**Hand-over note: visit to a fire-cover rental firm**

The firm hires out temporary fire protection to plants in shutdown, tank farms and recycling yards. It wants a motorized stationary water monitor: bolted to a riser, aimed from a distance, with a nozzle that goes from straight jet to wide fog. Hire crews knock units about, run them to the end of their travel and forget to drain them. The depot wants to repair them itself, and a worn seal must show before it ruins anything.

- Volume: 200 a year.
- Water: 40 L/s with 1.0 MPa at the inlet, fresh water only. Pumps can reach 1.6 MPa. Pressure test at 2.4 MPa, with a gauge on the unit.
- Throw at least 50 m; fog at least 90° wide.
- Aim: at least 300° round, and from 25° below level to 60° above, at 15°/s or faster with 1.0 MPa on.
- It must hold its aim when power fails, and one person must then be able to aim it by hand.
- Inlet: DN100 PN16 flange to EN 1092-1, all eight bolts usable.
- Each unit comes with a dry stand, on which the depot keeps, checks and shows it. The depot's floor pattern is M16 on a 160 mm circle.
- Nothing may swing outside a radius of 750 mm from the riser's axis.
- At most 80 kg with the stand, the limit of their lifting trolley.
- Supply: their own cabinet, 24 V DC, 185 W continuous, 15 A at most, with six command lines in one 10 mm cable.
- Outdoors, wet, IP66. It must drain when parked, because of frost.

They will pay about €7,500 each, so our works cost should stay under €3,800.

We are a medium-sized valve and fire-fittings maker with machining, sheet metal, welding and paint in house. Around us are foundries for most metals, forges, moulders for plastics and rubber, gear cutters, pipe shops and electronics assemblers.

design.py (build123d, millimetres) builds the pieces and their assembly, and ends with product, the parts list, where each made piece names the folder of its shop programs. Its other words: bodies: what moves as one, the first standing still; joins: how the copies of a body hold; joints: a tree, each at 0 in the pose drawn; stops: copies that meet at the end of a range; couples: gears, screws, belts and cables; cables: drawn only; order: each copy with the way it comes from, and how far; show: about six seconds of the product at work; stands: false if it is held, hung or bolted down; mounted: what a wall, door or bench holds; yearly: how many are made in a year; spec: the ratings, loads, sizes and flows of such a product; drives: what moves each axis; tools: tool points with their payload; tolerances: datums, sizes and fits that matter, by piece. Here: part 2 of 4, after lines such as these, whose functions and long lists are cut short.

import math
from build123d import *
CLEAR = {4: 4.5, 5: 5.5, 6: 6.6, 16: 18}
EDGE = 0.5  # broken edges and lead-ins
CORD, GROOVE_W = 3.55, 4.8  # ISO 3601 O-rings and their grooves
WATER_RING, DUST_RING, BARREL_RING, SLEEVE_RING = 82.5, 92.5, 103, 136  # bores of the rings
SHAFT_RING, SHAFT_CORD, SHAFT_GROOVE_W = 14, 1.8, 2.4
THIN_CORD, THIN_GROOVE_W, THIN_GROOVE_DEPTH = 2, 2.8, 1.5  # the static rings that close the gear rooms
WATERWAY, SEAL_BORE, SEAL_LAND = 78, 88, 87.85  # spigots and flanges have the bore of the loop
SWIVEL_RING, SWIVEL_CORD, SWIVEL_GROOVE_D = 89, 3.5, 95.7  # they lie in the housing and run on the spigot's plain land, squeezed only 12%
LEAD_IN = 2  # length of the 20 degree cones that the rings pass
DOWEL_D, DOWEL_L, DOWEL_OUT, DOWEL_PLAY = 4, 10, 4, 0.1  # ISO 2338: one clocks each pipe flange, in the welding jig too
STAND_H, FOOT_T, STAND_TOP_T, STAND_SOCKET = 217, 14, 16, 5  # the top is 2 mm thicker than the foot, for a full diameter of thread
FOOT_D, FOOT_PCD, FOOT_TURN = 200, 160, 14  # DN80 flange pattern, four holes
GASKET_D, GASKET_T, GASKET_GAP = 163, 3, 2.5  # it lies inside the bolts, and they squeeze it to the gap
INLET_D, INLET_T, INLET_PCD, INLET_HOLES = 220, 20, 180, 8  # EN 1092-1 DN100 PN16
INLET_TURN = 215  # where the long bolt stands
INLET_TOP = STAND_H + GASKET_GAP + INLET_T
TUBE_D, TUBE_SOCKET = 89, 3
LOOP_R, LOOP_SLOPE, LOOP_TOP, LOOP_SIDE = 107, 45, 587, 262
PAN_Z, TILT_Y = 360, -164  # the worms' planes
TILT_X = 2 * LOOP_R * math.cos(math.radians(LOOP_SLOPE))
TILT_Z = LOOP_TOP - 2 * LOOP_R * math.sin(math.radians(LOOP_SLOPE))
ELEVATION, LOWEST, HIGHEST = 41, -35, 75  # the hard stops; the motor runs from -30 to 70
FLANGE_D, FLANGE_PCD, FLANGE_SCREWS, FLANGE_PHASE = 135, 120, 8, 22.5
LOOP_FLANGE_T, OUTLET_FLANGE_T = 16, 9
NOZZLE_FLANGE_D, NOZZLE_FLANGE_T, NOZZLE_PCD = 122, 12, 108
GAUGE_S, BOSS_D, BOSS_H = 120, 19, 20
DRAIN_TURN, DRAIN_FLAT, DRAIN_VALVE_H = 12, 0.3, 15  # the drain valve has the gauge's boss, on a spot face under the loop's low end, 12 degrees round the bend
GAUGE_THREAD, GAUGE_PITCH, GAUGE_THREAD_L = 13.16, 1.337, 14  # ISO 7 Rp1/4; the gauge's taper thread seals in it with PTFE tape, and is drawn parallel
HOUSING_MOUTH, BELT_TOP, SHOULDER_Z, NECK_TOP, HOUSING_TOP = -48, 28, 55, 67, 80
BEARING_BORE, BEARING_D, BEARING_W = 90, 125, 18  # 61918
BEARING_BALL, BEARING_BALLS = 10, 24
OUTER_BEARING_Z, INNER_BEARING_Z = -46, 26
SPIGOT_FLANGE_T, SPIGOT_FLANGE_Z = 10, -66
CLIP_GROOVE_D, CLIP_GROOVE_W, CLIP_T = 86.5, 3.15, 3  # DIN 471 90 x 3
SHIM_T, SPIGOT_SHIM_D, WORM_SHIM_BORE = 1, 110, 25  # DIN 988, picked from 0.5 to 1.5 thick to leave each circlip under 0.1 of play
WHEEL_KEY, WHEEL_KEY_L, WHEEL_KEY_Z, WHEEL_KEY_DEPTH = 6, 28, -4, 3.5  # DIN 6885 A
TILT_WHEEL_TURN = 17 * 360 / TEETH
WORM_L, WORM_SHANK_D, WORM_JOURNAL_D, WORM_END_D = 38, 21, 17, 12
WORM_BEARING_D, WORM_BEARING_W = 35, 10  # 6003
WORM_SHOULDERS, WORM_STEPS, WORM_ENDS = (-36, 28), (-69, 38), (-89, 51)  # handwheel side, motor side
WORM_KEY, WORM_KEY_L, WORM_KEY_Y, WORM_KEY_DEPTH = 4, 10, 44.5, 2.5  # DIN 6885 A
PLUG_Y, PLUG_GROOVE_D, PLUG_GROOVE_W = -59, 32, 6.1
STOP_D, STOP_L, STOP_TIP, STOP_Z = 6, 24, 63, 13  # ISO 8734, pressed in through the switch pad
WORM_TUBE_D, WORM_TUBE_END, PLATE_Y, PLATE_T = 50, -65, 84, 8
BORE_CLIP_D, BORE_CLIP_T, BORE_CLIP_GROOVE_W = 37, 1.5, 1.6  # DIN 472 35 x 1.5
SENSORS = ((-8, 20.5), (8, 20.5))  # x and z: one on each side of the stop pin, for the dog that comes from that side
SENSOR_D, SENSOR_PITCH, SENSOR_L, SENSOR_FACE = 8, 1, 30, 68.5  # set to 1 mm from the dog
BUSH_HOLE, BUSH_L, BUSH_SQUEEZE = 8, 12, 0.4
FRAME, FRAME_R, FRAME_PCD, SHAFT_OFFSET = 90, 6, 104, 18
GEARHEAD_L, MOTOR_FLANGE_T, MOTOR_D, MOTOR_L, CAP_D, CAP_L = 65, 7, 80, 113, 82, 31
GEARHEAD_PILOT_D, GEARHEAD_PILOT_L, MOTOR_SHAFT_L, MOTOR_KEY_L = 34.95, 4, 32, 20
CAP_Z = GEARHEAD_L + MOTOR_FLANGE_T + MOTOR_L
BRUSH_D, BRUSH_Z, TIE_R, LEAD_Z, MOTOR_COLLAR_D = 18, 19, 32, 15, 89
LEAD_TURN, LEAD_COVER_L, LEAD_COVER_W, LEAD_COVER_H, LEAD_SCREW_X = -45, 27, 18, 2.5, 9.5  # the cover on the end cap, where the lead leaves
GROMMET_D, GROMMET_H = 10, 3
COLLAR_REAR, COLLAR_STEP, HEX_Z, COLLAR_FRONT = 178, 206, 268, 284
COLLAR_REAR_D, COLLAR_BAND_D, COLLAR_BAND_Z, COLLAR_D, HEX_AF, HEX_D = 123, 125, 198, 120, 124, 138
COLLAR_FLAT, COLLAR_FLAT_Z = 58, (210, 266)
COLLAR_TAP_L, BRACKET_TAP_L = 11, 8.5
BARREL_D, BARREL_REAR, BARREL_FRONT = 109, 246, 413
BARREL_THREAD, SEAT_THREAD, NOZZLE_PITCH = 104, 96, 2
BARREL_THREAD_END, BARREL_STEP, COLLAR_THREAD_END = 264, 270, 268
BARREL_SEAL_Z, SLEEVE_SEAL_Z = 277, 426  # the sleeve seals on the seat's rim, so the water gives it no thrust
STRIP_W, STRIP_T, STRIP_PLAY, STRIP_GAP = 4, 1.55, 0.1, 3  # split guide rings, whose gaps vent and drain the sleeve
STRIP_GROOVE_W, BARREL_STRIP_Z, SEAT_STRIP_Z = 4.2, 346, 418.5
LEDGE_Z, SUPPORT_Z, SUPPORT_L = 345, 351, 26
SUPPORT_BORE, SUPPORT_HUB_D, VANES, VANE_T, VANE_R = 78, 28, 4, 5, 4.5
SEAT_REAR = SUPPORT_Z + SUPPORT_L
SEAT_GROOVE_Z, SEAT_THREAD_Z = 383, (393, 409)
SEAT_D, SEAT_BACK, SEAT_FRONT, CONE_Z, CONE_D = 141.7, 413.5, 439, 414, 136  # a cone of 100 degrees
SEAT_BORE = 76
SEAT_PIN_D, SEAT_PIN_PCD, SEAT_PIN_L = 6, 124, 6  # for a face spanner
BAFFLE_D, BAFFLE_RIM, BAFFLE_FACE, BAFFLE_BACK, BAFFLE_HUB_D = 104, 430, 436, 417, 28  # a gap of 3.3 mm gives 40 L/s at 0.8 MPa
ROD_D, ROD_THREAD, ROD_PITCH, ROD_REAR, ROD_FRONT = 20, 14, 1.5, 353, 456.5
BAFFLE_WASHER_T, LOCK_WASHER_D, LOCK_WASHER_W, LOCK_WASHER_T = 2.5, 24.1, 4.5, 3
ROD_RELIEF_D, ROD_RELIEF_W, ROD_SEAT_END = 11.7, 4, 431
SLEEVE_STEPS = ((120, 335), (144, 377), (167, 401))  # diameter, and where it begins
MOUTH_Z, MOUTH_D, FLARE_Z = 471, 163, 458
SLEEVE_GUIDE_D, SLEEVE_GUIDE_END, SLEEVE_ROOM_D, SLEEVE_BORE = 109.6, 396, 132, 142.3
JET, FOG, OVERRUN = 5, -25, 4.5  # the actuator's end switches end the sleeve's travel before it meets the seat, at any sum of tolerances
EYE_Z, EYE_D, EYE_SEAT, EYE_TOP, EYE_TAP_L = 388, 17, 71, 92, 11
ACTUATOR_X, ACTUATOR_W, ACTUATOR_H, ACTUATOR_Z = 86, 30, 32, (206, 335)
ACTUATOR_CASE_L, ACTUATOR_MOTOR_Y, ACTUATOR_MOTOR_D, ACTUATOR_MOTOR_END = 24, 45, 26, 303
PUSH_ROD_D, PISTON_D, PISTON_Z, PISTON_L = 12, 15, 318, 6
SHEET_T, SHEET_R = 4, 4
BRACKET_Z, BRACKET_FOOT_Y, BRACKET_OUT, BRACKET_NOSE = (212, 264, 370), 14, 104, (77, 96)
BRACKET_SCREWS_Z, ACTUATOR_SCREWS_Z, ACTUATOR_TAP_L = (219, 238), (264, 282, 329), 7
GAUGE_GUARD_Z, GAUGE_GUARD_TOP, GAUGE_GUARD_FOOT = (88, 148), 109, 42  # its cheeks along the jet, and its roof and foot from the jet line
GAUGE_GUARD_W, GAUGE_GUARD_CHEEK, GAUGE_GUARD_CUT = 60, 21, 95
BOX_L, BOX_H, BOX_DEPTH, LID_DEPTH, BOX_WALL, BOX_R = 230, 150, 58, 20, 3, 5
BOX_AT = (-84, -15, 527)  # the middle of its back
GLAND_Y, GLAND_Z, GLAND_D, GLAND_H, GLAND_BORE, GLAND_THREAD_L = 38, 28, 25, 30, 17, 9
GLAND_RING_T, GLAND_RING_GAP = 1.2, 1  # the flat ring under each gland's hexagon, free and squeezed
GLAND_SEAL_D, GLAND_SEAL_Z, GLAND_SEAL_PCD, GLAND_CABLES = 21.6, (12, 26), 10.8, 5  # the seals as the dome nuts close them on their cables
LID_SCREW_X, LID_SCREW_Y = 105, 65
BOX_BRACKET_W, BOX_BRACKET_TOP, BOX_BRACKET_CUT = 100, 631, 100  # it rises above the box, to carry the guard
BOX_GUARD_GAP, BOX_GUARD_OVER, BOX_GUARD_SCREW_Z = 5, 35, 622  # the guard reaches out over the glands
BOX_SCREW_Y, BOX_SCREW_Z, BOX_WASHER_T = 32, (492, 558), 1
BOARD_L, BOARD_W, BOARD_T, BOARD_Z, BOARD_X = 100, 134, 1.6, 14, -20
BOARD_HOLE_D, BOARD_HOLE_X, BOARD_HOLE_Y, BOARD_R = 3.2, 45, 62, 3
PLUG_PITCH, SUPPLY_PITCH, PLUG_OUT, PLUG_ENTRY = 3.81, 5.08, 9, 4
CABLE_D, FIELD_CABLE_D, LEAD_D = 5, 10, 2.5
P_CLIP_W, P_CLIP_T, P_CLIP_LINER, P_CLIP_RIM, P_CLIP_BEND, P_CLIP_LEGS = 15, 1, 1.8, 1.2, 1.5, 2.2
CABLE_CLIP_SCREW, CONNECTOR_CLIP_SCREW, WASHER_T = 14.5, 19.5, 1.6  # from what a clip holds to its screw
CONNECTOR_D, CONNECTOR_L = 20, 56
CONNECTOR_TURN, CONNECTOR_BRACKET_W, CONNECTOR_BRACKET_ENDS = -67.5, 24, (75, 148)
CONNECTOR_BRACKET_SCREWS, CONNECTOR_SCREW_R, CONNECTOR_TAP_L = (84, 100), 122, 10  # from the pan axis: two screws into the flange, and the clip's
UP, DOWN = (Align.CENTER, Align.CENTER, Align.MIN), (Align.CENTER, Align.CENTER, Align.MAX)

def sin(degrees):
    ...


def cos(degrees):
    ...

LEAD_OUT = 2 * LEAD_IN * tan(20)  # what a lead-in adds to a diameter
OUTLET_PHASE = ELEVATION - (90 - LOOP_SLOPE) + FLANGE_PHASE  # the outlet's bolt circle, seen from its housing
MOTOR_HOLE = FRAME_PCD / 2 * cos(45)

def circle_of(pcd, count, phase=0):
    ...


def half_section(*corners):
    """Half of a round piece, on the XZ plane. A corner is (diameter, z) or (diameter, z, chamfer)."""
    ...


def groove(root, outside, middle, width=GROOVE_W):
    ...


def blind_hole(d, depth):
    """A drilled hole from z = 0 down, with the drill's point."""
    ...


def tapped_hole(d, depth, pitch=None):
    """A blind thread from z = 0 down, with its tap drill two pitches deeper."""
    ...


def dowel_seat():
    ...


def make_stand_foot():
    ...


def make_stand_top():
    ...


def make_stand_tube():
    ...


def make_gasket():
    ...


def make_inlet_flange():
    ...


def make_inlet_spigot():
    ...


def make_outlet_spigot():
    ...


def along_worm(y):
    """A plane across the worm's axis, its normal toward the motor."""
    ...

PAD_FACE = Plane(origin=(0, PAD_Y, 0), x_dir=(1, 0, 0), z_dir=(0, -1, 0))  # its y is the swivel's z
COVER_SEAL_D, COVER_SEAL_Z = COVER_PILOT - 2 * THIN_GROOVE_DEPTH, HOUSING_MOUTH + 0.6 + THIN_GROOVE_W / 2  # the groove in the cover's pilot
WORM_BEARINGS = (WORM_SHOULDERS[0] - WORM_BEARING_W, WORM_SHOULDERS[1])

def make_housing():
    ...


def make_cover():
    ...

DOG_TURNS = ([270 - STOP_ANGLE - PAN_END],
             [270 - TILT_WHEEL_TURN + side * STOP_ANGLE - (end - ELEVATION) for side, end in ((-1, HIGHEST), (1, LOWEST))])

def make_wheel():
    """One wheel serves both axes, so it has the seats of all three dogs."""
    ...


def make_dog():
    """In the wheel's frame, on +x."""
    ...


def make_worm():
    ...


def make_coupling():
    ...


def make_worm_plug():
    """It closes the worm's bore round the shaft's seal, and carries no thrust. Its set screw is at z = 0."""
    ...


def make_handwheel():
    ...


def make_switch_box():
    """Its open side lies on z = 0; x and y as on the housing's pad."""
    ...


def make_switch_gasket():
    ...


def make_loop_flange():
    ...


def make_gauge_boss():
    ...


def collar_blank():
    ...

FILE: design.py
def collar_hexagon():
    with BuildSketch() as flats:
        RegularPolygon(HEX_AF / 2, 6, major_radius=False, rotation=30)
    return flats.sketch


def hexagon_waste():
    """What is milled from the collar's front: the six flats, each with both its edges broken."""
    with BuildPart() as flats:
        extrude(collar_hexagon(), COLLAR_FRONT - HEX_Z)
        chamfer(flats.edges().filter_by(Plane.XY), EDGE)
    with BuildPart() as waste:
        Cylinder(HEX_D, COLLAR_FRONT - HEX_Z, align=UP)
        add(flats.part, mode=Mode.SUBTRACT)
    return waste.part


def make_collar():
    with BuildPart() as collar:
        revolve(collar_blank(), Axis.Z)
        revolve(groove(BARREL_THREAD - 4, BARREL_THREAD - 0.5, BARREL_REAR + 2, 4), Axis.Z, mode=Mode.SUBTRACT)  # thread relief
        with Locations((0, 0, HEX_Z)):
            add(hexagon_waste(), mode=Mode.SUBTRACT)
        with BuildSketch(Plane.YZ.offset(COLLAR_FLAT)):
            with Locations((0, sum(COLLAR_FLAT_Z) / 2)):
                Rectangle(COLLAR_D, COLLAR_FLAT_Z[1] - COLLAR_FLAT_Z[0])
        extrude(amount=COLLAR_D, mode=Mode.SUBTRACT)
        with Locations(Plane.YZ.offset(COLLAR_FLAT)), Locations(*((0, z) for z in BRACKET_SCREWS_Z)):
            add(tapped_hole(5, BRACKET_TAP_L), mode=Mode.SUBTRACT)
        with Locations(Plane.XY.offset(COLLAR_REAR).reverse()), PolarLocations(NOZZLE_PCD / 2, FLANGE_SCREWS, FLANGE_PHASE):
            add(tapped_hole(5, COLLAR_TAP_L), mode=Mode.SUBTRACT)
        with Locations(Pos(NOZZLE_PCD / 2, 0, COLLAR_REAR) * Rot(X=180)):
            add(dowel_seat(), mode=Mode.SUBTRACT)
    return collar.part


BARREL_RELIEF_D = BARREL_THREAD - 3
BARREL_STRIP_D, SEAT_STRIP_D = (bore - STRIP_PLAY - 2 * STRIP_T for bore in (SLEEVE_GUIDE_D, SLEEVE_BORE))
SEAT_RELIEF = (SEAT_THREAD_Z[0] - 4, SEAT_THREAD_Z[0])


def make_barrel():
    with BuildPart() as barrel:
        revolve(half_section((SEAL_BORE, BARREL_REAR, EDGE), (BARREL_THREAD, BARREL_REAR, 1.5), (BARREL_THREAD, BARREL_STEP), (BARREL_D - LEAD_OUT, BARREL_STEP), (BARREL_D, BARREL_STEP + LEAD_IN),
                             (BARREL_D, BARREL_FRONT, EDGE), (SEAT_THREAD, BARREL_FRONT, EDGE), (SEAT_THREAD, SEAT_RELIEF[0]), (SEAL_BORE + LEAD_OUT, SEAT_RELIEF[0]), (SEAL_BORE, SEAT_RELIEF[0] - LEAD_IN),
                             (SEAL_BORE, SUPPORT_Z), (SUPPORT_BORE + 2, SUPPORT_Z), (SUPPORT_BORE + 2, LEDGE_Z), (SEAL_BORE, LEDGE_Z - 8)), Axis.Z)
        revolve(groove(BARREL_RELIEF_D, BARREL_THREAD, (BARREL_THREAD_END + BARREL_STEP) / 2, BARREL_STEP - BARREL_THREAD_END), Axis.Z, mode=Mode.SUBTRACT)
        revolve(groove(SEAT_THREAD - 4, SEAT_THREAD - 0.5, sum(SEAT_RELIEF) / 2, 4), Axis.Z, mode=Mode.SUBTRACT)
        revolve(groove(BARREL_RING, BARREL_D, BARREL_SEAL_Z), Axis.Z, mode=Mode.SUBTRACT)
        revolve(groove(BARREL_STRIP_D, BARREL_D, BARREL_STRIP_Z, STRIP_GROOVE_W), Axis.Z, mode=Mode.SUBTRACT)
    return barrel.part


def make_seat():
    with BuildPart() as seat:
        revolve(half_section((SEAT_BORE, SEAT_REAR, 1), (SEAL_LAND - LEAD_OUT, SEAT_REAR), (SEAL_LAND, SEAT_REAR + LEAD_IN), (SEAL_LAND, SEAT_THREAD_Z[0]), (SEAT_THREAD, SEAT_THREAD_Z[0], 1.5),
                             (SEAT_THREAD, SEAT_BACK), (SEAT_D, SEAT_BACK, EDGE), (SEAT_D, SEAT_FRONT, EDGE), (CONE_D, SEAT_FRONT), (SEAT_BORE, CONE_Z)), Axis.Z)
        revolve(groove(WATER_RING, SEAL_LAND, SEAT_GROOVE_Z), Axis.Z, mode=Mode.SUBTRACT)
        revolve(groove(SLEEVE_RING, SEAT_D, SLEEVE_SEAL_Z), Axis.Z, mode=Mode.SUBTRACT)
        revolve(groove(SEAT_STRIP_D, SEAT_D, SEAT_STRIP_Z, STRIP_GROOVE_W), Axis.Z, mode=Mode.SUBTRACT)
        revolve(groove(SEAT_THREAD - 3, SEAT_THREAD, (SEAT_THREAD_Z[1] + SEAT_BACK) / 2, SEAT_BACK - SEAT_THREAD_Z[1]), Axis.Z, mode=Mode.SUBTRACT)
        with Locations(Plane.XY.offset(SEAT_BACK).reverse()), PolarLocations(SEAT_PIN_PCD / 2, 2):
            add(blind_hole(SEAT_PIN_D, SEAT_PIN_L), mode=Mode.SUBTRACT)
    return seat.part


def support_windows():
    with BuildSketch() as windows:
        Circle(SUPPORT_BORE / 2)
        Circle(SUPPORT_HUB_D / 2, mode=Mode.SUBTRACT)
        with PolarLocations(SUPPORT_BORE / 4, VANES):
            Rectangle(SUPPORT_BORE / 2 + 2, VANE_T, mode=Mode.SUBTRACT)
        fillet(windows.vertices(), VANE_R)
    return windows.sketch


def make_support():
    with BuildPart() as support:
        revolve(half_section((ROD_THREAD, 0), (SEAL_BORE - 0.06, 0, 1), (SEAL_BORE - 0.06, SUPPORT_L, 1), (ROD_THREAD, SUPPORT_L)), Axis.Z)
        extrude(support_windows(), SUPPORT_L, dir=(0, 0, 1), mode=Mode.SUBTRACT)
    return support.part


def make_rod():
    with BuildPart() as rod:
        revolve(half_section((0, ROD_REAR), (ROD_THREAD, ROD_REAR, 1.5), (ROD_THREAD, SEAT_REAR), (ROD_D, SEAT_REAR, EDGE), (ROD_D, BAFFLE_BACK, EDGE),
                             (ROD_THREAD, BAFFLE_BACK), (ROD_THREAD, ROD_FRONT, 1.5), (0, ROD_FRONT)), Axis.Z)
        for z in (SEAT_REAR - ROD_RELIEF_W / 2, ROD_SEAT_END + ROD_RELIEF_W / 2):
            revolve(groove(ROD_RELIEF_D, ROD_THREAD, z, ROD_RELIEF_W), Axis.Z, mode=Mode.SUBTRACT)
    return rod.part


def make_baffle():
    with BuildPart() as baffle:
        revolve(half_section((ROD_THREAD + 0.1, BAFFLE_BACK, EDGE), (BAFFLE_HUB_D, BAFFLE_BACK), (BAFFLE_D, BAFFLE_RIM), (BAFFLE_D, BAFFLE_FACE, EDGE),
                             (ROD_THREAD + 0.1, BAFFLE_FACE)), Axis.Z)
    return baffle.part


def make_sleeve():
    (d1, z1), (d2, z2), (d3, z3) = SLEEVE_STEPS
    shoulder = SEAT_BACK - JET - OVERRUN
    with BuildPart() as sleeve:
        revolve(half_section((SLEEVE_GUIDE_D + LEAD_OUT, z1), (d1, z1, EDGE), (d1, z2), (d2, z2, EDGE), (d2, z3), (d3, z3, EDGE), (d3, MOUTH_Z, EDGE), (MOUTH_D, MOUTH_Z),
                             (SLEEVE_BORE, FLARE_Z), (SLEEVE_BORE, shoulder), (SLEEVE_ROOM_D, shoulder), (SLEEVE_ROOM_D, SLEEVE_GUIDE_END + 6),
                             (SLEEVE_GUIDE_D + LEAD_OUT, SLEEVE_GUIDE_END), (SLEEVE_GUIDE_D, SLEEVE_GUIDE_END - LEAD_IN), (SLEEVE_GUIDE_D, z1 + LEAD_IN)), Axis.Z)
        with Locations(Plane.YZ.offset(EYE_SEAT)), Locations((0, EYE_Z)):
            Cylinder(EYE_D / 2 + EDGE, EYE_D, align=UP, mode=Mode.SUBTRACT)
            add(tapped_hole(6, EYE_TAP_L), mode=Mode.SUBTRACT)
    return sleeve.part


def bend_section():
    """The quarter ring of a bend, in the first quadrant."""
    with BuildSketch() as ring:
        Circle(SHEET_R + SHEET_T)
        Circle(SHEET_R, mode=Mode.SUBTRACT)
        Rectangle(SHEET_R + SHEET_T, SHEET_R + SHEET_T, align=Align.MIN, mode=Mode.INTERSECT)
    return ring.sketch


CHEEK_X, CHEEK_Y = COLLAR_FLAT + SHEET_T + SHEET_R, -ACTUATOR_H / 2
CHEEK = ((CHEEK_X, BRACKET_Z[0]), (BRACKET_OUT, BRACKET_Z[0]), (BRACKET_OUT, BRACKET_Z[1]), (BRACKET_NOSE[1], BRACKET_Z[2]),
         (BRACKET_NOSE[0], BRACKET_Z[2]), (BRACKET_NOSE[0], COLLAR_FRONT), (CHEEK_X + 4, BRACKET_Z[1]), (CHEEK_X, BRACKET_Z[1]))


def make_actuator_bracket():
    """In the nozzle's frame: a foot on the collar's flat, and a long cheek under the actuator."""
    with BuildPart() as bracket:
        with BuildSketch(Plane.XZ.offset(-CHEEK_Y)):
            Polygon(*CHEEK, align=None)
            with Locations(*((ACTUATOR_X, z) for z in ACTUATOR_SCREWS_Z)):
                Circle(CLEAR[5] / 2, mode=Mode.SUBTRACT)
        extrude(amount=SHEET_T)
        with BuildSketch(Plane.XY.offset(BRACKET_Z[0])):
            with Locations((CHEEK_X, CHEEK_Y + SHEET_R)):
                add(bend_section(), rotation=180)
            with Locations((COLLAR_FLAT, CHEEK_Y + SHEET_R)):
                Rectangle(SHEET_T, BRACKET_FOOT_Y - CHEEK_Y - SHEET_R, align=Align.MIN)
        extrude(amount=BRACKET_Z[1] - BRACKET_Z[0])
        with Locations(Plane.YZ.offset(COLLAR_FLAT)), Locations(*((0, z) for z in BRACKET_SCREWS_Z)):
            Cylinder(CLEAR[5] / 2, SHEET_T, align=UP, mode=Mode.SUBTRACT)
    return bracket.part


def make_gauge_guard():
    """In the nozzle's frame: a foot under two of the nozzle's screws, and a roof with a window and two cheeks round the gauge."""
    bend, (rear, front) = SHEET_R + SHEET_T, GAUGE_GUARD_Z
    root, seat = GAUGE_GUARD_TOP - bend, COLLAR_REAR - NOZZLE_FLANGE_T
    with BuildPart() as guard:
        with BuildSketch(Plane.YZ):
            with Locations((root, seat - bend)):
                add(bend_section())
            with Locations((GAUGE_GUARD_FOOT, seat - SHEET_T)):
                Rectangle(root - GAUGE_GUARD_FOOT, SHEET_T, align=Align.MIN)
            with Locations((root + SHEET_R, rear)):
                Rectangle(SHEET_T, seat - bend - rear, align=Align.MIN)
        extrude(amount=GAUGE_GUARD_W / 2, both=True)
        with BuildSketch(Plane.XY.offset(rear)):
            for side, turn in ((1, 0), (-1, 90)):
                with Locations((side * GAUGE_GUARD_W / 2, root)):
                    add(bend_section(), rotation=turn)
                with Locations((side * (GAUGE_GUARD_W / 2 + SHEET_R + SHEET_T / 2), root)):
                    Rectangle(SHEET_T, GAUGE_GUARD_CHEEK, align=(Align.CENTER, Align.MAX))
        extrude(amount=front - rear)
        with BuildSketch(Plane.XY.offset(seat)):
            Circle(GAUGE_GUARD_CUT / 2)
            with Locations(*circle_of(NOZZLE_PCD, FLANGE_SCREWS, FLANGE_PHASE)[1:3]):
                Circle(CLEAR[5] / 2)
        extrude(amount=-SHEET_T, mode=Mode.SUBTRACT)
        with BuildSketch(Plane.XZ):
            with Locations((0, GAUGE_S)):
                Circle(GAUGE_D / 2 - 2)
        extrude(amount=-GAUGE_GUARD_TOP - 1, mode=Mode.SUBTRACT)
    return guard.part


# ================================================================ junction box
BOX_FOOT_Z = PAN_Z + HOUSING_TOP + LOOP_FLANGE_T
BOX_BEND_X = BOX_AT[0] + SHEET_T + SHEET_R
BOX_FOOT_END = -40
BOX_FOOT_HOLES = circle_of(FLANGE_PCD, FLANGE_SCREWS, FLANGE_PHASE)[3:5]
BOX_SCREWS = [(side * BOX_SCREW_Y, z) for z in BOX_SCREW_Z for side in (-1, 1)]


def make_box_bracket():
    """Its foot lies on z = 0, under two screws of the pan swivel's flange."""
    bend = SHEET_R + SHEET_T
    with BuildPart() as bracket:
        with BuildSketch():
            with Locations((BOX_BEND_X, 0)):
                Rectangle(BOX_FOOT_END - BOX_BEND_X, BOX_BRACKET_W, align=(Align.MIN, Align.CENTER))
            Circle(BOX_BRACKET_CUT / 2, mode=Mode.SUBTRACT)
            with Locations(*BOX_FOOT_HOLES):
                Circle(CLEAR[6] / 2, mode=Mode.SUBTRACT)
        extrude(amount=SHEET_T)
        with BuildSketch(Plane.XZ):
            with Locations((BOX_BEND_X, bend)):
                add(bend_section(), rotation=180)
            with Locations((BOX_AT[0], bend)):
                Rectangle(SHEET_T, BOX_BRACKET_TOP - BOX_FOOT_Z - bend, align=Align.MIN)
        extrude(amount=BOX_BRACKET_W / 2, both=True)
        fillet(bracket.edges().filter_by(Axis.X).group_by(Axis.Z)[-1], BOX_R)
        with Locations(Plane.YZ.offset(BOX_AT[0])), Locations(*((y, z - BOX_FOOT_Z) for y, z in BOX_SCREWS)):
            Cylinder(CLEAR[4] / 2, SHEET_T, align=UP, mode=Mode.SUBTRACT)
        with Locations(Plane.YZ.offset(BOX_AT[0])), Locations(*((side * BOX_SCREW_Y, BOX_GUARD_SCREW_Z - BOX_FOOT_Z) for side in (-1, 1))):
            Cylinder(CLEAR[6] / 2, SHEET_T, align=UP, mode=Mode.SUBTRACT)
    return bracket.part


BOX_GUARD_SCREWS = [(BOX_AT[1] + side * BOX_SCREW_Y, BOX_GUARD_SCREW_Z - BOX_AT[2]) for side in (-1, 1)]


def make_box_guard():
    """In the junction box's frame: a foot on the bracket above the box, a roof, a front and one cheek. It is open at the glands and below."""
    bend, roof, front, side = SHEET_R + SHEET_T, BOX_H / 2 + BOX_GUARD_GAP, BOX_DEPTH + LID_DEPTH + BOX_GUARD_GAP, BOX_L / 2 + BOX_GUARD_GAP
    top, out, end = roof - SHEET_R, front - SHEET_R, side - SHEET_R
    with BuildPart() as guard:
        with BuildSketch(Plane.YZ.offset(-end)):
            with Locations((top, out)):
                add(bend_section())
            with Locations((-BOX_H / 2, front)):
                Rectangle(top + BOX_H / 2, SHEET_T, align=Align.MIN)
            with Locations((roof, bend)):
                Rectangle(SHEET_T, out - bend, align=Align.MIN)
        extrude(amount=end + BOX_L / 2 + BOX_GUARD_OVER)
        with BuildSketch(Plane.YZ.offset(BOX_AT[1])):
            with Locations((roof + bend, bend)):
                add(bend_section(), rotation=180)
            with Locations((roof + bend, 0)):
                Rectangle(BOX_BRACKET_TOP - BOX_AT[2] - roof - bend, SHEET_T, align=Align.MIN)
        extrude(amount=BOX_BRACKET_W / 2, both=True)
        with BuildSketch(Plane.XZ.offset(BOX_H / 2)):
            with Locations((-end, out)):
                add(bend_section(), rotation=90)
            with Locations((-side - SHEET_T, bend)):
                Rectangle(SHEET_T, out - bend, align=Align.MIN)
        extrude(amount=BOX_GUARD_GAP - BOX_H)
        with Locations(*BOX_GUARD_SCREWS):
            Cylinder(CLEAR[6] / 2, SHEET_T, align=UP, mode=Mode.SUBTRACT)
    return guard.part


def make_board():
    with BuildPart() as board:
        with BuildSketch():
            RectangleRounded(BOARD_L, BOARD_W, BOARD_R)
            with GridLocations(2 * BOARD_HOLE_X, 2 * BOARD_HOLE_Y, 2, 2):
                Circle(BOARD_HOLE_D / 2, mode=Mode.SUBTRACT)
        extrude(amount=BOARD_T)
    return board.part


# ================================================================ bought parts
def box_shell(depth):
    with BuildPart() as shell:
        with BuildSketch():
            RectangleRounded(BOX_L, BOX_H, BOX_R)
        extrude(amount=depth)
        fillet(shell.edges().group_by(Axis.Z)[0], 2)
        with BuildSketch(Plane.XY.offset(BOX_WALL)):
            RectangleRounded(BOX_L - 2 * BOX_WALL, BOX_H - 2 * BOX_WALL, BOX_R - BOX_WALL)
            with GridLocations(2 * LID_SCREW_X + 4, 2 * LID_SCREW_Y + 4, 2, 2):
                RectangleRounded(16, 16, 4, mode=Mode.SUBTRACT)
        extrude(amount=depth, mode=Mode.SUBTRACT)
    return shell.part


def make_junction_box():
    with BuildPart() as box:
        add(box_shell(BOX_DEPTH))
        with Locations((0, 0, BOX_DEPTH)), GridLocations(2 * LID_SCREW_X, 2 * LID_SCREW_Y, 2, 2):
            Cylinder(2, 14, align=DOWN, mode=Mode.SUBTRACT)
        with Locations((BOARD_X, 0, BOARD_Z)), GridLocations(2 * BOARD_HOLE_X, 2 * BOARD_HOLE_Y, 2, 2):
            Cylinder(3.75, BOARD_Z - BOX_WALL, align=DOWN)
            Cylinder(1.5, 9, align=DOWN, mode=Mode.SUBTRACT)
        with Locations(*((BOX_AT[1] - y, z - BOX_AT[2]) for y, z in BOX_SCREWS)):
            Cylinder(CLEAR[4] / 2, BOX_WALL, align=UP, mode=Mode.SUBTRACT)
        with Locations(Plane.YZ.offset(BOX_L / 2)), Locations((-GLAND_Y, GLAND_Z), (GLAND_Y, GLAND_Z)):
            Cylinder(GLAND_D / 2 + 0.1, BOX_WALL, align=DOWN, mode=Mode.SUBTRACT)
    return box.part


LID_GRIP = 6


def make_lid():
    with BuildPart() as lid:
        add(box_shell(LID_DEPTH))
        with Locations(Plane.XY.reverse()), GridLocations(2 * LID_SCREW_X, 2 * LID_SCREW_Y, 2, 2):
            CounterBoreHole(CLEAR[4] / 2, 4.5, LID_DEPTH - LID_GRIP)
    return lid.part


def hexagon(flats, z, height):
    with BuildPart() as nut:
        revolve(half_section((0, z), (flats * 0.98, z), (flats * 1.17, z + flats * 0.055), (flats * 1.17, z + height - flats * 0.055), (flats * 0.98, z + height), (0, z + height)), Axis.Z)
        with BuildSketch(Plane.XY.offset(z)):
            RegularPolygon(flats / 2, 6, major_radius=False)
        extrude(amount=height, mode=Mode.INTERSECT)
    return nut.part


def cable_gland(d, flats, height, bore):
    """The box's wall lies on z = 0, and its thread points down."""
    with BuildPart() as gland:
        add(hexagon(flats, GLAND_RING_GAP, 0.2 * height))
        add(hexagon(flats, 0.27 * height, 0.36 * height))
        with BuildSketch(Plane.XZ) as dome:
            Polygon((0, -GLAND_THREAD_L), (d / 2, -GLAND_THREAD_L), (d / 2, 0.4 * height), (0.48 * flats, 0.4 * height), (0.48 * flats, height), (0, height), align=None)
            fillet(dome.vertices().group_by(Axis.Y)[-1].sort_by(Axis.X)[-1], flats / 6)
        revolve(axis=Axis.Z)
        Cylinder(bore / 2, 4 * height, mode=Mode.SUBTRACT)
        with Locations((0, 0, GLAND_SEAL_Z[0])):
            Cylinder(GLAND_SEAL_D / 2, GLAND_SEAL_Z[1] - GLAND_SEAL_Z[0], align=UP, mode=Mode.SUBTRACT)
    return gland.part


SEAL_HOLES = circle_of(GLAND_SEAL_PCD, GLAND_CABLES, 90)


def gland_seal(cable_d, holes):
    with BuildPart() as insert:
        with BuildSketch(Plane.XY.offset(GLAND_SEAL_Z[0])):
            Circle(GLAND_SEAL_D / 2)
            with Locations(*holes):
                Circle(cable_d / 2, mode=Mode.SUBTRACT)
        extrude(amount=GLAND_SEAL_Z[1] - GLAND_SEAL_Z[0])
    return insert.part


def nut(d, flats, height):
    with BuildPart() as part:
        add(hexagon(flats, 0, height))
        Cylinder(d / 2, height, align=UP, mode=Mode.SUBTRACT)
    return part.part


def make_box_nut():
    """With the collar of its nylon insert."""
    with BuildPart() as part:
        add(hexagon(7, 0, 3.2))
        revolve(half_section((0, 3.2), (6.6, 3.2), (6.6, 5, EDGE), (0, 5)), Axis.Z)
        Cylinder(2, 5, align=UP, mode=Mode.SUBTRACT)
    return part.part


def make_dome_nut():
    with BuildPart() as part:
        add(hexagon(21, 0, 11))
        with BuildSketch(Plane.XZ) as dome:
            Rectangle(10, 25, align=Align.MIN)
            fillet(dome.vertices().group_by(Axis.Y)[-1].sort_by(Axis.X)[-1], 9)
        revolve(axis=Axis.Z)
        Cylinder(ROD_THREAD / 2, 18, align=UP, mode=Mode.SUBTRACT)
    return part.part


def ring(bore, outside, height):
    with BuildPart() as part:
        Cylinder(outside / 2, height, align=UP)
        Cylinder(bore / 2, height, align=UP, mode=Mode.SUBTRACT)
    return part.part


def make_lock_washer():
    with BuildPart() as washer:
        add(ring(LOCK_WASHER_D - 2 * LOCK_WASHER_W, LOCK_WASHER_D, LOCK_WASHER_T))
        with Locations(Pos(LOCK_WASHER_D / 2, 0, LOCK_WASHER_T / 2) * Rot(X=30)):
            Box(LOCK_WASHER_D / 2, 0.6, 4 * LOCK_WASHER_T, mode=Mode.SUBTRACT)
    return washer.part


def dowel(d, length, chamfer):
    with BuildPart() as pin:
        revolve(half_section((0, 0), (d, 0, chamfer), (d, length, chamfer), (0, length)), Axis.Z)
    return pin.part


def clip_axis(d):
    """How high a P-clip holds a bundle of diameter d."""
    return d / 2 + P_CLIP_LINER + P_CLIP_T


def p_clip_band(d, screw_x):
    """It lies on z = 0; the bundle runs along y, and the screw stands at +x."""
    r, bend, upper, end = clip_axis(d) - P_CLIP_T / 2, P_CLIP_BEND + P_CLIP_T / 2, P_CLIP_LEGS - P_CLIP_T / 2, screw_x + P_CLIP_W / 2
    fall = math.degrees(math.asin((clip_axis(d) - upper - bend) / (r + bend)))
    knee = (r + bend) * cos(fall)
    with BuildPart() as band:
        with BuildLine(Plane.XZ) as middle:
            Line((end, P_CLIP_T / 2), (0, P_CLIP_T / 2))
            CenterArc((0, clip_axis(d)), r, -90, -270 - fall)
            CenterArc((knee, upper + bend), bend, 180 - fall, 90 + fall)
            Line((knee, upper), (end, upper))
        with BuildSketch(Plane(origin=(end, 0, P_CLIP_T / 2), x_dir=(0, 1, 0), z_dir=(-1, 0, 0))):
            Rectangle(P_CLIP_W, P_CLIP_T)
        sweep(path=middle.line)
        with Locations((screw_x, 0)):
            Cylinder(3.2, 4 * P_CLIP_LEGS, mode=Mode.SUBTRACT)
        fillet(band.edges().filter_by(Axis.Z).group_by(Axis.X)[-1], 0.4 * P_CLIP_W)
    return band.part


def p_clip_liner(d):
    """A rubber channel that grips the band's edges."""
    with BuildPart() as liner:
        with BuildSketch(Plane.YZ):
            Rectangle(P_CLIP_W + 2 * P_CLIP_RIM, P_CLIP_T + P_CLIP_LINER, align=(Align.CENTER, Align.MIN))
            Rectangle(P_CLIP_W, P_CLIP_T, align=(Align.CENTER, Align.MIN), mode=Mode.SUBTRACT)
        revolve(axis=Axis((0, 0, clip_axis(d)), (0, 1, 0)), revolution_arc=280)
    return liner.part


def make_connector():
    """Its cable enters at z = 0; the keyed socket is at the far end."""
    with BuildPart() as connector:
        revolve(half_section((0, 0), (FIELD_CABLE_D + 4, 0, 1), (CONNECTOR_D, 12), (CONNECTOR_D, CONNECTOR_L - 12), (CONNECTOR_D + 3, CONNECTOR_L - 12, EDGE),
                             (CONNECTOR_D + 3, CONNECTOR_L, EDGE), (CONNECTOR_D - 1, CONNECTOR_L), (CONNECTOR_D - 1, CONNECTOR_L - 9), (0, CONNECTOR_L - 9)), Axis.Z)
        with Locations((0, 0, CONNECTOR_L - 9)):
            with Locations((CONNECTOR_D / 2 - 1, 0)):
                Box(2, 2, 8, align=UP)
            with PolarLocations(5.5, 8):
                Cylinder(0.8, 7, align=UP)
    return connector.part


def guide_ring(bore):
    with BuildPart() as part:
        Cylinder(bore / 2 + STRIP_T, STRIP_W)
        Cylinder(bore / 2, STRIP_W, mode=Mode.SUBTRACT)
        Box(STRIP_GAP, bore, STRIP_W, align=(Align.CENTER, Align.MAX, Align.CENTER), mode=Mode.SUBTRACT)
    return part.part


def o_ring(bore, cord):
    """At its free size: its groove squeezes it by 11 or 12% where it turns or slides, and by up to 25% where it rests."""
    with BuildPart() as part:
        Torus((bore + cord) / 2, cord / 2)
    return part.part


def socket(flats, z, depth):
    with BuildPart() as hollow:
        with BuildSketch(Plane.XY.offset(z)):
            RegularPolygon(flats / 2, 6, major_radius=False)
        extrude(amount=-depth)
    return hollow.part


def cap_screw(d, length):
    head, flats = {4: (7, 3), 5: (8.5, 4), 6: (10, 5)}[d]
    with BuildPart() as screw:
        revolve(half_section((0, -length), (d, -length, 0.6), (d, 0), (head, 0), (head, d, d / 12), (0, d)), Axis.Z)
        add(socket(flats, d, 0.55 * d), mode=Mode.SUBTRACT)
    return screw.part


def hex_bolt(d, length):
    flats, head = {6: (10, 4), 16: (24, 10)}[d]
    with BuildPart() as bolt:
        add(hexagon(flats, 0, head))
        revolve(half_section((0, -length), (d, -length, 0.6), (d, 0), (0, 0)), Axis.Z)
    return bolt.part


def set_screw(d, length):
    with BuildPart() as screw:
        revolve(half_section((0, -length), (d, -length, 0.6), (d, 0), (0, 0)), Axis.Z)
        add(socket(d / 2, 0, 0.5 * d), mode=Mode.SUBTRACT)
    return screw.part


def pan_screw(d, length):
    head, height = {3: (5.6, 2.4), 4: (8, 3.1), 5: (9.5, 3.7)}[d]
    with BuildPart() as screw:
        revolve(half_section((0, -length), (d, -length, 0.12 * d), (d, 0), (head, 0), (head, height, height / 2.2), (0, height)), Axis.Z)
        with BuildSketch(Plane.XY.offset(height)):
            Rectangle(head / 2, d / 5)
            Rectangle(d / 5, head / 2)
        extrude(amount=-height / 2, mode=Mode.SUBTRACT)
    return screw.part


def key(width, length):
    """It stands on x = 0, its length along z."""
    with BuildPart() as part:
        with BuildSketch(Plane.YZ):
            SlotOverall(length, width, rotation=90)
        extrude(amount=width)
        chamfer(part.faces().filter_by(Axis.X).edges(), width / 20)
    return part.part


def make_circlip():
    inner = CLIP_GROOVE_D / 2
    with BuildPart() as clip:
        with BuildSketch():
            with Locations((0, 1.6)):
                Circle(inner + 6.6)
            with Locations((0, -inner - 8.8)):
                Rectangle(26, 12, align=(Align.CENTER, Align.MIN))
            Circle(inner + 8.8, mode=Mode.INTERSECT)
            Circle(inner, mode=Mode.SUBTRACT)
            Rectangle(11, 2 * inner, align=(Align.CENTER, Align.MAX), mode=Mode.SUBTRACT)
            with Locations((-9.2, -inner - 4), (9.2, -inner - 4)):
                Circle(1.75, mode=Mode.SUBTRACT)
        extrude(amount=CLIP_T)
    return clip.part


def make_bore_circlip():
    outer = BORE_CLIP_D / 2
    with BuildPart() as clip:
        with BuildSketch():
            Circle(outer)
            with Locations((0, -0.7)):
                Circle(outer - 2.7, mode=Mode.SUBTRACT)
            with Locations((0, -outer)):
                Rectangle(17, 5.4, align=(Align.CENTER, Align.MIN))
            Circle(outer, mode=Mode.INTERSECT)
            Rectangle(6.8, 2 * outer, align=(Align.CENTER, Align.MAX), mode=Mode.SUBTRACT)
            with Locations((-5.9, -15), (5.9, -15)):
                Circle(1.25, mode=Mode.SUBTRACT)
        extrude(amount=BORE_CLIP_T)
    return clip.part


BALL_CIRCLE = (BEARING_BORE + BEARING_D) / 2


def bearing_ring(bore, outside):
    with BuildPart() as part:
        revolve(half_section((bore, 0, 0.7), (outside, 0, 0.7), (outside, BEARING_W, 0.7), (bore, BEARING_W, 0.7)), Axis.Z)
        with Locations((0, 0, BEARING_W / 2)):
            Torus(BALL_CIRCLE / 2, BEARING_BALL * 0.51, mode=Mode.SUBTRACT)
    return part.part


def make_bearing_balls():
    with BuildPart() as balls:
        revolve(groove(BALL_CIRCLE - 3, BALL_CIRCLE + 2, BEARING_W / 2, 2), Axis.Z)  # the cage
        with Locations((0, 0, BEARING_W / 2)), PolarLocations(BALL_CIRCLE / 2, BEARING_BALLS):
            Sphere(BEARING_BALL / 2)
    return balls.part


def worm_bearing_ring(bore, outside, balls):
    with BuildPart() as part:
        revolve(half_section((bore, 0, 0.3), (outside, 0, 0.3), (outside, WORM_BEARING_W, 0.3), (bore, WORM_BEARING_W, 0.3)), Axis.Z)
        with Locations((0, 0, WORM_BEARING_W / 2)):
            Torus((WORM_JOURNAL_D + WORM_BEARING_D) / 4, 2.4 if balls else 2.5, mode=Mode.ADD if balls else Mode.SUBTRACT)
    return part.part


def motor_square(z, length):
    """The gear motor's frame: z = 0 on the gearhead's face, the shaft at -x."""
    with BuildPart() as block:
        with BuildSketch(Plane.XY.offset(z)):
            RectangleRounded(FRAME, FRAME, FRAME_R)
            with PolarLocations(FRAME_PCD / 2, 4, 45):
                Circle(CLEAR[6] / 2, mode=Mode.SUBTRACT)
        extrude(amount=length)
    return block.part


MOTOR_KEY_Z = 2 + MOTOR_KEY_L / 2 - MOTOR_SHAFT_L


def make_gearhead():
    with BuildPart() as gearhead:
        add(motor_square(0, GEARHEAD_L))
        with Locations((-SHAFT_OFFSET, 0)):
            Cylinder(GEARHEAD_PILOT_D / 2, GEARHEAD_PILOT_L, align=DOWN)
            Cylinder(WORM_END_D / 2 + 0.03, MOTOR_SHAFT_L + 1, mode=Mode.SUBTRACT)
        chamfer(gearhead.faces().sort_by(Axis.Z)[0].outer_wire().edges(), EDGE)
    return gearhead.part


def make_motor_shaft():
    with BuildPart() as shaft:
        revolve(half_section((0, -MOTOR_SHAFT_L), (WORM_END_D - 0.02, -MOTOR_SHAFT_L, EDGE), (WORM_END_D - 0.02, MOTOR_SHAFT_L / 2), (0, MOTOR_SHAFT_L / 2)), Axis.Z)
        with BuildSketch(Plane.YZ.offset(WORM_END_D / 2 - WORM_KEY_DEPTH)):
            with Locations((0, MOTOR_KEY_Z)):
                SlotOverall(MOTOR_KEY_L, WORM_KEY, rotation=90)
        extrude(amount=WORM_KEY, mode=Mode.SUBTRACT)
    return shaft.part


def make_motor_flange():
    with BuildPart() as flange:
        add(motor_square(GEARHEAD_L, MOTOR_FLANGE_T))
        with Locations((0, 0, GEARHEAD_L + MOTOR_FLANGE_T)):
            Cylinder(MOTOR_COLLAR_D / 2, 3, align=UP)
            Cylinder(MOTOR_D / 2, 3, align=UP, mode=Mode.SUBTRACT)
    return flange.part


def make_motor_body():
    with BuildPart() as body:
        with Locations((0, 0, CAP_Z)):
            Cylinder(MOTOR_D / 2, MOTOR_L, align=DOWN)
    return body.part


TIE_SEAT = CAP_Z + CAP_L - 6
BRUSHES = Pos(Z=CAP_Z + BRUSH_Z) * Rot(Y=90)
LEAD_COVER = Rot(Z=LEAD_TURN) * Pos(CAP_D / 2 + LEAD_COVER_H, 0, CAP_Z + LEAD_Z) * Rot(Y=90)  # its face; x points to the gearhead


def make_motor_cap():
    """With the heads of the two tie screws in its notches, and the lead's cover with its screws."""
    with BuildPart() as cap:
        revolve(half_section((0, CAP_Z), (CAP_D, CAP_Z), (CAP_D, CAP_Z + CAP_L, 2), (28, CAP_Z + CAP_L), (26, CAP_Z + CAP_L + 5, 1), (0, CAP_Z + CAP_L + 5)), Axis.Z)
        with BuildSketch(Plane.XY.offset(TIE_SEAT)):
            with PolarLocations(TIE_R + 6, 2, 90):
                SlotCenterToCenter(12, 13)
        extrude(amount=CAP_L, mode=Mode.SUBTRACT)
        with Locations((0, 0, TIE_SEAT)), PolarLocations(TIE_R, 2, 90):
            add(pan_screw(5, 5))
        with BuildSketch(LEAD_COVER):
            RectangleRounded(LEAD_COVER_L, LEAD_COVER_W, 2)
        extrude(amount=-2 * LEAD_COVER_H)
        with Locations(LEAD_COVER), GridLocations(2 * LEAD_SCREW_X, 0, 2, 1):
            add(pan_screw(3, 5))
        with Locations(BRUSHES):
            Cylinder(BRUSH_D / 2, 2 * CAP_D, mode=Mode.SUBTRACT)
    return cap.part


def make_motor_grommet():
    with BuildPart() as grommet:
        revolve(half_section((CABLE_D, 0), (GROMMET_D, 0), (GROMMET_D, GROMMET_H, 1), (CABLE_D, GROMMET_H)), Axis.Z)
    return grommet.part


def make_brush_holder():
    """It lies across the end cap, with a slotted plug at each end."""
    with BuildPart() as holder:
        revolve(half_section((0, -CAP_D / 2), (BRUSH_D, -CAP_D / 2, 1), (BRUSH_D, CAP_D / 2, 1), (0, CAP_D / 2)), Axis.Z)
        with Locations((0, 0, -CAP_D / 2), (0, 0, CAP_D / 2)):
            Box(11, 1.5, 3, mode=Mode.SUBTRACT)
    return holder.part

def make_actuator_body():
    rear, front = ACTUATOR_Z
    with BuildPart() as body:
        with BuildSketch(Plane.XY.offset(rear)):
            RectangleRounded(ACTUATOR_W, ACTUATOR_H, 3)
        extrude(amount=front - rear)
        with BuildSketch(Plane.XY.offset(rear)):
            with Locations((0, ACTUATOR_MOTOR_Y / 2)):
                SlotCenterToCenter(ACTUATOR_MOTOR_Y, ACTUATOR_MOTOR_D + 2, rotation=90)
        extrude(amount=ACTUATOR_CASE_L)
        with Locations((0, ACTUATOR_MOTOR_Y, rear)):
            Cylinder(ACTUATOR_MOTOR_D / 2, ACTUATOR_MOTOR_END - rear, align=UP)
        revolve(half_section((0, PISTON_Z + FOG), (PISTON_D + 0.4, PISTON_Z + FOG), (PISTON_D + 0.4, PISTON_Z + PISTON_L + JET),
                             (PUSH_ROD_D + 0.4, PISTON_Z + PISTON_L + JET), (PUSH_ROD_D + 0.4, front), (0, front)), Axis.Z, mode=Mode.SUBTRACT)
        with Locations(Plane.XZ.offset(ACTUATOR_H / 2)), Locations(*((0, z) for z in ACTUATOR_SCREWS_Z)):
            Cylinder(2.5, ACTUATOR_TAP_L, align=DOWN, mode=Mode.SUBTRACT)
    return body.part


def make_actuator_cap():
    with BuildPart() as cap:
        revolve(half_section((0, 0), (ACTUATOR_MOTOR_D, 0), (ACTUATOR_MOTOR_D, 4, 1), (0, 4)), Axis.Z)
    return cap.part


def make_push_rod():
    with BuildPart() as rod:
        revolve(half_section((0, PISTON_Z), (PISTON_D, PISTON_Z), (PISTON_D, PISTON_Z + PISTON_L), (PUSH_ROD_D, PISTON_Z + PISTON_L), (PUSH_ROD_D, EYE_Z), (0, EYE_Z)), Axis.Z)
        with Locations(Plane.YZ.offset(EYE_SEAT - ACTUATOR_X)), Locations((0, EYE_Z)):
            Cylinder(EYE_D / 2, EYE_TOP - EYE_SEAT, align=UP)
            Cylinder(CLEAR[6] / 2, EYE_TOP - EYE_SEAT, align=UP, mode=Mode.SUBTRACT)
    return rod.part


def make_sensor():
    """Its face lies on z = 0."""
    with BuildPart() as sensor:
        revolve(half_section((0, 0), (SENSOR_D, 0, EDGE), (SENSOR_D, SENSOR_L, EDGE), (0, SENSOR_L)), Axis.Z)
    return sensor.part


def terminal_plug(poles, pitch):
    """A coded plug in its header: the header's mouth on x = 0, its underside on z = 0."""
    with BuildPart() as plug:
        Box(2.4 * pitch, (poles + 0.4) * pitch, 1.8 * pitch, align=(Align.MAX, Align.CENTER, Align.MIN))
        Box(PLUG_OUT, poles * pitch, 2.9 * pitch, align=(Align.MIN, Align.CENTER, Align.MIN))
        with BuildSketch(Plane.YZ.offset(PLUG_OUT)):
            with Locations((0, PLUG_ENTRY)), GridLocations(pitch, 0, poles, 1):
                Rectangle(0.7 * pitch, 0.8 * pitch)
        extrude(amount=-PLUG_OUT / 2, mode=Mode.SUBTRACT)
        with Locations((PLUG_OUT / 2, 0, 2.9 * pitch)), GridLocations(0, pitch, 1, poles):
            Hole(0.37 * pitch, 2)
    return plug.part


def make_grease_nipple():
    with BuildPart() as nipple:
        add(hexagon(7, 0, 3))
        revolve(half_section((0, -5.5), (6, -5.5, 0.6), (6, 3), (4.9, 4.4), (4.9, 5.8), (6.5, 6.8), (6.5, 7.9), (3.2, 10.5), (0, 10.5)), Axis.Z)
        with Locations((0, 0, -5.5)):
            Cylinder(1.25, 8.5, align=UP, mode=Mode.SUBTRACT)
    return nipple.part


def make_drain_valve():
    """Drawn shut, as water pressure holds it; its thread points down."""
    with BuildPart() as valve:
        add(hexagon(17, 0, 7))
        revolve(half_section((0, -11), (GAUGE_THREAD, -11, 0.7), (GAUGE_THREAD, 5), (12, 5), (12, DRAIN_VALVE_H, 1), (0, DRAIN_VALVE_H)), Axis.Z)
        for z, inward in ((-11, UP), (DRAIN_VALVE_H, DOWN)):
            with Locations((0, 0, z)):
                Cylinder(2, 9, align=inward, mode=Mode.SUBTRACT)
    return valve.part


GAUGE_D, GAUGE_NECK, GAUGE_BEZEL, GAUGE_DIAL, GAUGE_WINDOW, GAUGE_TOP = 49, 8, 26, 29, 33, 35.5
GAUGE_BAR = 25  # an EN 837-1 range that takes in the test pressure, with a tick at each bar


def make_gauge_stem():
    with BuildPart() as stem:
        Box(14, 14, GAUGE_NECK, align=UP)
        revolve(half_section((2.5, -13), (5, -13), (5, -11), (GAUGE_THREAD, -11, 0.7), (GAUGE_THREAD, 0), (2.5, 0)), Axis.Z)
    return stem.part


def make_gauge_case():
    with BuildPart() as case:
        with Locations((0, 0, GAUGE_NECK)):
            Cylinder(GAUGE_D / 2 - 1, GAUGE_WINDOW - GAUGE_NECK, align=UP)
        fillet(case.edges().group_by(Axis.Z)[0], 2)
        with Locations((0, 0, GAUGE_DIAL)):
            Cylinder(GAUGE_D / 2 - 2, GAUGE_WINDOW - GAUGE_DIAL, align=UP, mode=Mode.SUBTRACT)
    return case.part


def make_gauge_bezel():
    with BuildPart() as bezel:
        revolve(half_section((GAUGE_D - 2, GAUGE_BEZEL), (GAUGE_D, GAUGE_BEZEL), (GAUGE_D, GAUGE_TOP, 0.6), (GAUGE_D - 6, GAUGE_TOP),
                             (GAUGE_D - 6, GAUGE_TOP - 1), (GAUGE_D - 2, GAUGE_TOP - 1)), Axis.Z)
    return bezel.part


def make_gauge_window():
    with BuildPart() as window:
        with Locations((0, 0, GAUGE_WINDOW)):
            Cylinder(GAUGE_D / 2 - 1, GAUGE_TOP - 1 - GAUGE_WINDOW, align=UP)
    return window.part


def make_gauge_dial():
    with BuildPart() as dial:
        with BuildSketch(Plane.XY.offset(GAUGE_DIAL)):
            Circle(GAUGE_D / 2 - 2)
            Circle(1, mode=Mode.SUBTRACT)
            with PolarLocations(18, GAUGE_BAR + 1, -45, 270, endpoint=True):
                Rectangle(3, 0.6, mode=Mode.SUBTRACT)
        extrude(amount=0.5)
    return dial.part


def make_gauge_pointer():
    with BuildPart() as pointer:
        with Locations((0, 0, GAUGE_DIAL)):
            Cylinder(1, 1.5, align=UP)
        with BuildSketch(Plane.XY.offset(GAUGE_DIAL + 1.5)):
            Circle(2.5)
            Polygon((-1.2, -6), (1.2, -6), (0.2, 17), (-0.2, 17), align=None, rotation=135)
        extrude(amount=0.6)
    return pointer.part


# ================================================================ where things stand
PAN = Location(Plane(origin=(0, 0, PAN_Z), x_dir=(-1, 0, 0), z_dir=(0, 0, 1)))
TILT = Location(Plane(origin=(TILT_X, TILT_Y, TILT_Z), x_dir=(sin(LOOP_SLOPE), 0, cos(LOOP_SLOPE)), z_dir=(0, -1, 0)))
NOZZLE = Location(Plane(origin=(TILT_X, 0, TILT_Z), x_dir=(0, 1, 0), z_dir=(cos(ELEVATION), 0, sin(ELEVATION))))
BOX = Location(Plane(origin=BOX_AT, x_dir=(0, -1, 0), z_dir=(-1, 0, 0)))
SWIVELS = (PAN, TILT)
WHEELS = (PAN, TILT * Rot(Z=TILT_WHEEL_TURN))
WORMS = [swivel * Location(along_worm(0)) for swivel in SWIVELS]
GEARHEADS = [worm * Pos(SHAFT_OFFSET, 0, PLATE_Y) for worm in WORMS]
MOTORS = (GEARHEADS[0], GEARHEADS[1] * Rot(Z=180))  # each lead leaves on its cable's side
HANDWHEELS = [worm * Pos(Z=WORM_STEPS[0]) * Rot(X=180) for worm in WORMS]
PADS = [swivel * Location(PAD_FACE) for swivel in SWIVELS]
OUT, FLIP = Rot(Y=90), Rot(X=180)  # z onto +x, and z onto -z
LOOP_FLANGES = [swivel * Pos(Z=HOUSING_TOP) for swivel in SWIVELS]
OUTLET_FLANGE = TILT * Pos(Z=SPIGOT_FLANGE_Z) * Rot(Z=OUTLET_PHASE - FLANGE_PHASE) * FLIP
NOZZLE_FLANGE = NOZZLE * Pos(Z=COLLAR_REAR) * FLIP
GAUGE_BOSS = NOZZLE * Pos(0, TUBE_D / 2, GAUGE_S) * Rot(X=-90)
GAUGE = GAUGE_BOSS * Pos(Z=BOSS_H) * Rot(Z=180)
LOOP_BEND = Location(Plane(origin=(TILT_X / 2, -LOOP_SIDE, (LOOP_TOP + TILT_Z) / 2), x_dir=(cos(LOOP_SLOPE), 0, -sin(LOOP_SLOPE)), z_dir=(-sin(LOOP_SLOPE), 0, -cos(LOOP_SLOPE))))
DRAIN_BOSS = LOOP_BEND * Rot(Z=DRAIN_TURN) * Pos(X=LOOP_R) * Rot(Y=LOOP_SLOPE) * Pos(Z=TUBE_D / 2 - DRAIN_FLAT)  # it points down
ACTUATOR = NOZZLE * Pos(X=ACTUATOR_X)
BOARD = BOX * Pos(BOARD_X, 0, BOARD_Z)
BOARD_EDGE = BOARD * Pos(BOARD_L / 2, 0, BOARD_T)
GLANDS = [BOX * Pos(BOX_L / 2, y, GLAND_Z) * OUT for y in (GLAND_Y, -GLAND_Y)]
FLANGE_HOLES = circle_of(FLANGE_PCD, FLANGE_SCREWS, FLANGE_PHASE)
INLET_BOLTS = circle_of(INLET_PCD, 4, INLET_TURN)
DOGS = [wheel * Rot(Z=turn) for wheel, turns in zip(WHEELS, DOG_TURNS) for turn in turns]
DOWELS = [flange * Pos(pcd / 2, 0, DOWEL_OUT - DOWEL_L) for flange, pcd in (*((f, FLANGE_PCD) for f in (*LOOP_FLANGES, OUTLET_FLANGE)), (NOZZLE_FLANGE, NOZZLE_PCD))]
CLIP_CORNER = (1, 1)  # this screw of the pan motor is longer, and carries the field cable's clip on the back of the plate
CABLE_CLIP = GEARHEADS[0] * Pos(MOTOR_HOLE - CABLE_CLIP_SCREW, MOTOR_HOLE, -PLATE_T) * FLIP
CONNECTOR_BRACKET = Pos(Z=INLET_TOP) * Rot(Z=INLET_TURN + CONNECTOR_TURN)
CONNECTOR_CLIP = CONNECTOR_BRACKET * Pos(X=CONNECTOR_SCREW_R + CONNECTOR_CLIP_SCREW) * Rot(Y=180)
CONNECTOR = CONNECTOR_CLIP * Pos(0, -CONNECTOR_L / 2, clip_axis(CONNECTOR_D)) * Rot(X=-90)
CORNERS = ((-1, -1), (1, -1), (1, 1), (-1, 1))


def at(frame, x=0, y=0, z=0):
    return [round(v, 3) for v in (frame * Pos(x, y, z)).position]


def way(frame, x=0, y=0, z=0):
    return [round(v, 6) for v in (frame * Pos(x, y, z)).position - frame.position]


if __name__ == "__main__":
    housing, cover, wheel, worm, coupling, plug = make_housing(), make_cover(), make_wheel(), make_worm(), make_coupling(), make_worm_plug()
    handwheel, switch_box, loop_flange, sensor, nipple = make_handwheel(), make_switch_box(), make_loop_flange(), make_sensor(), make_grease_nipple()
    outer_ring, inner_ring = bearing_ring(BALL_CIRCLE + 0.6 * BEARING_BALL, BEARING_D), bearing_ring(BEARING_BORE, BALL_CIRCLE - 0.6 * BEARING_BALL)
    worm_outer, worm_inner = worm_bearing_ring(23.2, WORM_BEARING_D, balls=False), worm_bearing_ring(WORM_JOURNAL_D, 22.8, balls=True)
    balls, circlip, bore_circlip, sensor_nut = make_bearing_balls(), make_circlip(), make_bore_circlip(), nut(SENSOR_D, 13, 4)
    gland, gland_nut, box_washer = cable_gland(GLAND_D, 30, GLAND_H, GLAND_BORE), nut(GLAND_D, 32, 6), ring(4.1, 7.2, BOX_WASHER_T)
    gland_ring, box_nut, clip_nut, m6x12 = ring(GLAND_D, 29, GLAND_RING_T), make_box_nut(), nut(6, 10, 5.2), cap_screw(6, 12)
    switch_gasket, bush = make_switch_gasket(), ring(CABLE_D, BUSH_HOLE + BUSH_SQUEEZE, BUSH_L)
    wheel_key, worm_key, motor_key = key(WHEEL_KEY, WHEEL_KEY_L), key(WORM_KEY, WORM_KEY_L), key(WORM_KEY, MOTOR_KEY_L)
    water_ring, dust_ring, shaft_ring, swivel_ring = o_ring(WATER_RING, CORD), o_ring(DUST_RING, CORD), o_ring(SHAFT_RING, SHAFT_CORD), o_ring(SWIVEL_RING, SWIVEL_CORD)
    cover_ring, plug_ring, pilot_ring = (o_ring(bore, THIN_CORD) for bore in (COVER_SEAL_D, PLUG_GROOVE_D, WORM_BEARING_D))
    spigot_shim, worm_shim = ring(BEARING_BORE + 0.1, SPIGOT_SHIM_D, SHIM_T), ring(WORM_SHIM_BORE, WORM_BEARING_D - 0.1, SHIM_T)
    dog, stop_pin, flange_dowel, m4x10, clip_washer = make_dog(), dowel(STOP_D, STOP_L, EDGE), dowel(DOWEL_D, DOWEL_L, 0.4), cap_screw(4, 10), ring(6.4, 12, WASHER_T)
    clip_screws = [clip * Pos(x, 0, P_CLIP_LEGS) for clip, x in ((CABLE_CLIP, CABLE_CLIP_SCREW), (CONNECTOR_CLIP, CONNECTOR_CLIP_SCREW))]
    motor_screws = [g * Pos(i * MOTOR_HOLE, j * MOTOR_HOLE, GEARHEAD_L + MOTOR_FLANGE_T) for g in GEARHEADS for i, j in CORNERS]
    long_motor_screw = motor_screws.pop(CORNERS.index(CLIP_CORNER))
    gearhead, motor_flange, motor_body, motor_cap = make_gearhead(), make_motor_flange(), make_motor_body(), make_motor_cap()
    motor_shaft, brush_holder, grommet = make_motor_shaft(), make_brush_holder(), make_motor_grommet()
    m16x40, m6x30, m6x25, m6x16, m6x80 = hex_bolt(16, 40), hex_bolt(6, 30), hex_bolt(6, 25), hex_bolt(6, 16), cap_screw(6, 80)
    m5x10, m5x16, m5x20, m4x16, m3x8 = cap_screw(5, 10), cap_screw(5, 16), cap_screw(5, 20), pan_screw(4, 16), pan_screw(3, 8)
    plug_screw, hub_screw, cable_screw, floor_bolt = set_screw(6, 10), set_screw(5, 6), set_screw(4, 10), hex_bolt(16, FOOT_T)
    motor_plug, limit_plug = terminal_plug(2, PLUG_PITCH), terminal_plug(4, PLUG_PITCH)
    main_bearings = [w * Pos(Z=z) for w in WHEELS for z in (OUTER_BEARING_Z, INNER_BEARING_Z)]
    worm_bearings = [w * Pos(Z=z) for w in WORMS for z in WORM_BEARINGS[::-1]]
    sensors = [pad * Pos(x, z) for pad in PADS for x, z in SENSORS]
    box_screws = [BOX * Pos(BOX_AT[1] - y, z - BOX_AT[2], BOX_WALL) for y, z in BOX_SCREWS]
    key_x = WORM_END_D / 2 - WORM_KEY_DEPTH
    gauge_boss, guard_screw, m5x25 = make_gauge_boss(), cap_screw(6, 16), cap_screw(5, 25)
    nozzle_holes = circle_of(NOZZLE_PCD, FLANGE_SCREWS, FLANGE_PHASE)  # the sixth and seventh also hold the gauge's guard

    assembly = Compound(children=[
        Rot(Z=FOOT_TURN) * make_stand_foot(),  # Stand foot-1
        Pos(Z=FOOT_T - STAND_SOCKET) * make_stand_tube(),  # Stand tube-1
        Pos(Z=STAND_H) * Rot(Z=INLET_TURN) * FLIP * make_stand_top(),  # Stand top-1
        *[Pos(x, y, FOOT_T) * floor_bolt for x, y in circle_of(FOOT_PCD, 2, FOOT_TURN + 90)],  # Floor bolt
        Pos(Z=STAND_H + (GASKET_GAP - GASKET_T) / 2) * make_gasket(),  # Gasket-1
        Pos(Z=STAND_H + GASKET_GAP) * Rot(Z=INLET_TURN) * make_inlet_flange(),  # Inlet flange-1
        Pos(*INLET_BOLTS[0], INLET_TOP) * hex_bolt(16, 80),  # Long inlet bolt-1
        *[Pos(x, y, INLET_TOP) * m16x40 for x, y in INLET_BOLTS[1:]],  # Inlet bolt
        WHEELS[0] * make_inlet_spigot(),  # Inlet spigot-1
        WHEELS[1] * make_outlet_spigot(),  # Outlet spigot-1
        *[s * housing for s in SWIVELS],  # Swivel housing
        *[s * cover for s in SWIVELS],  # Swivel cover
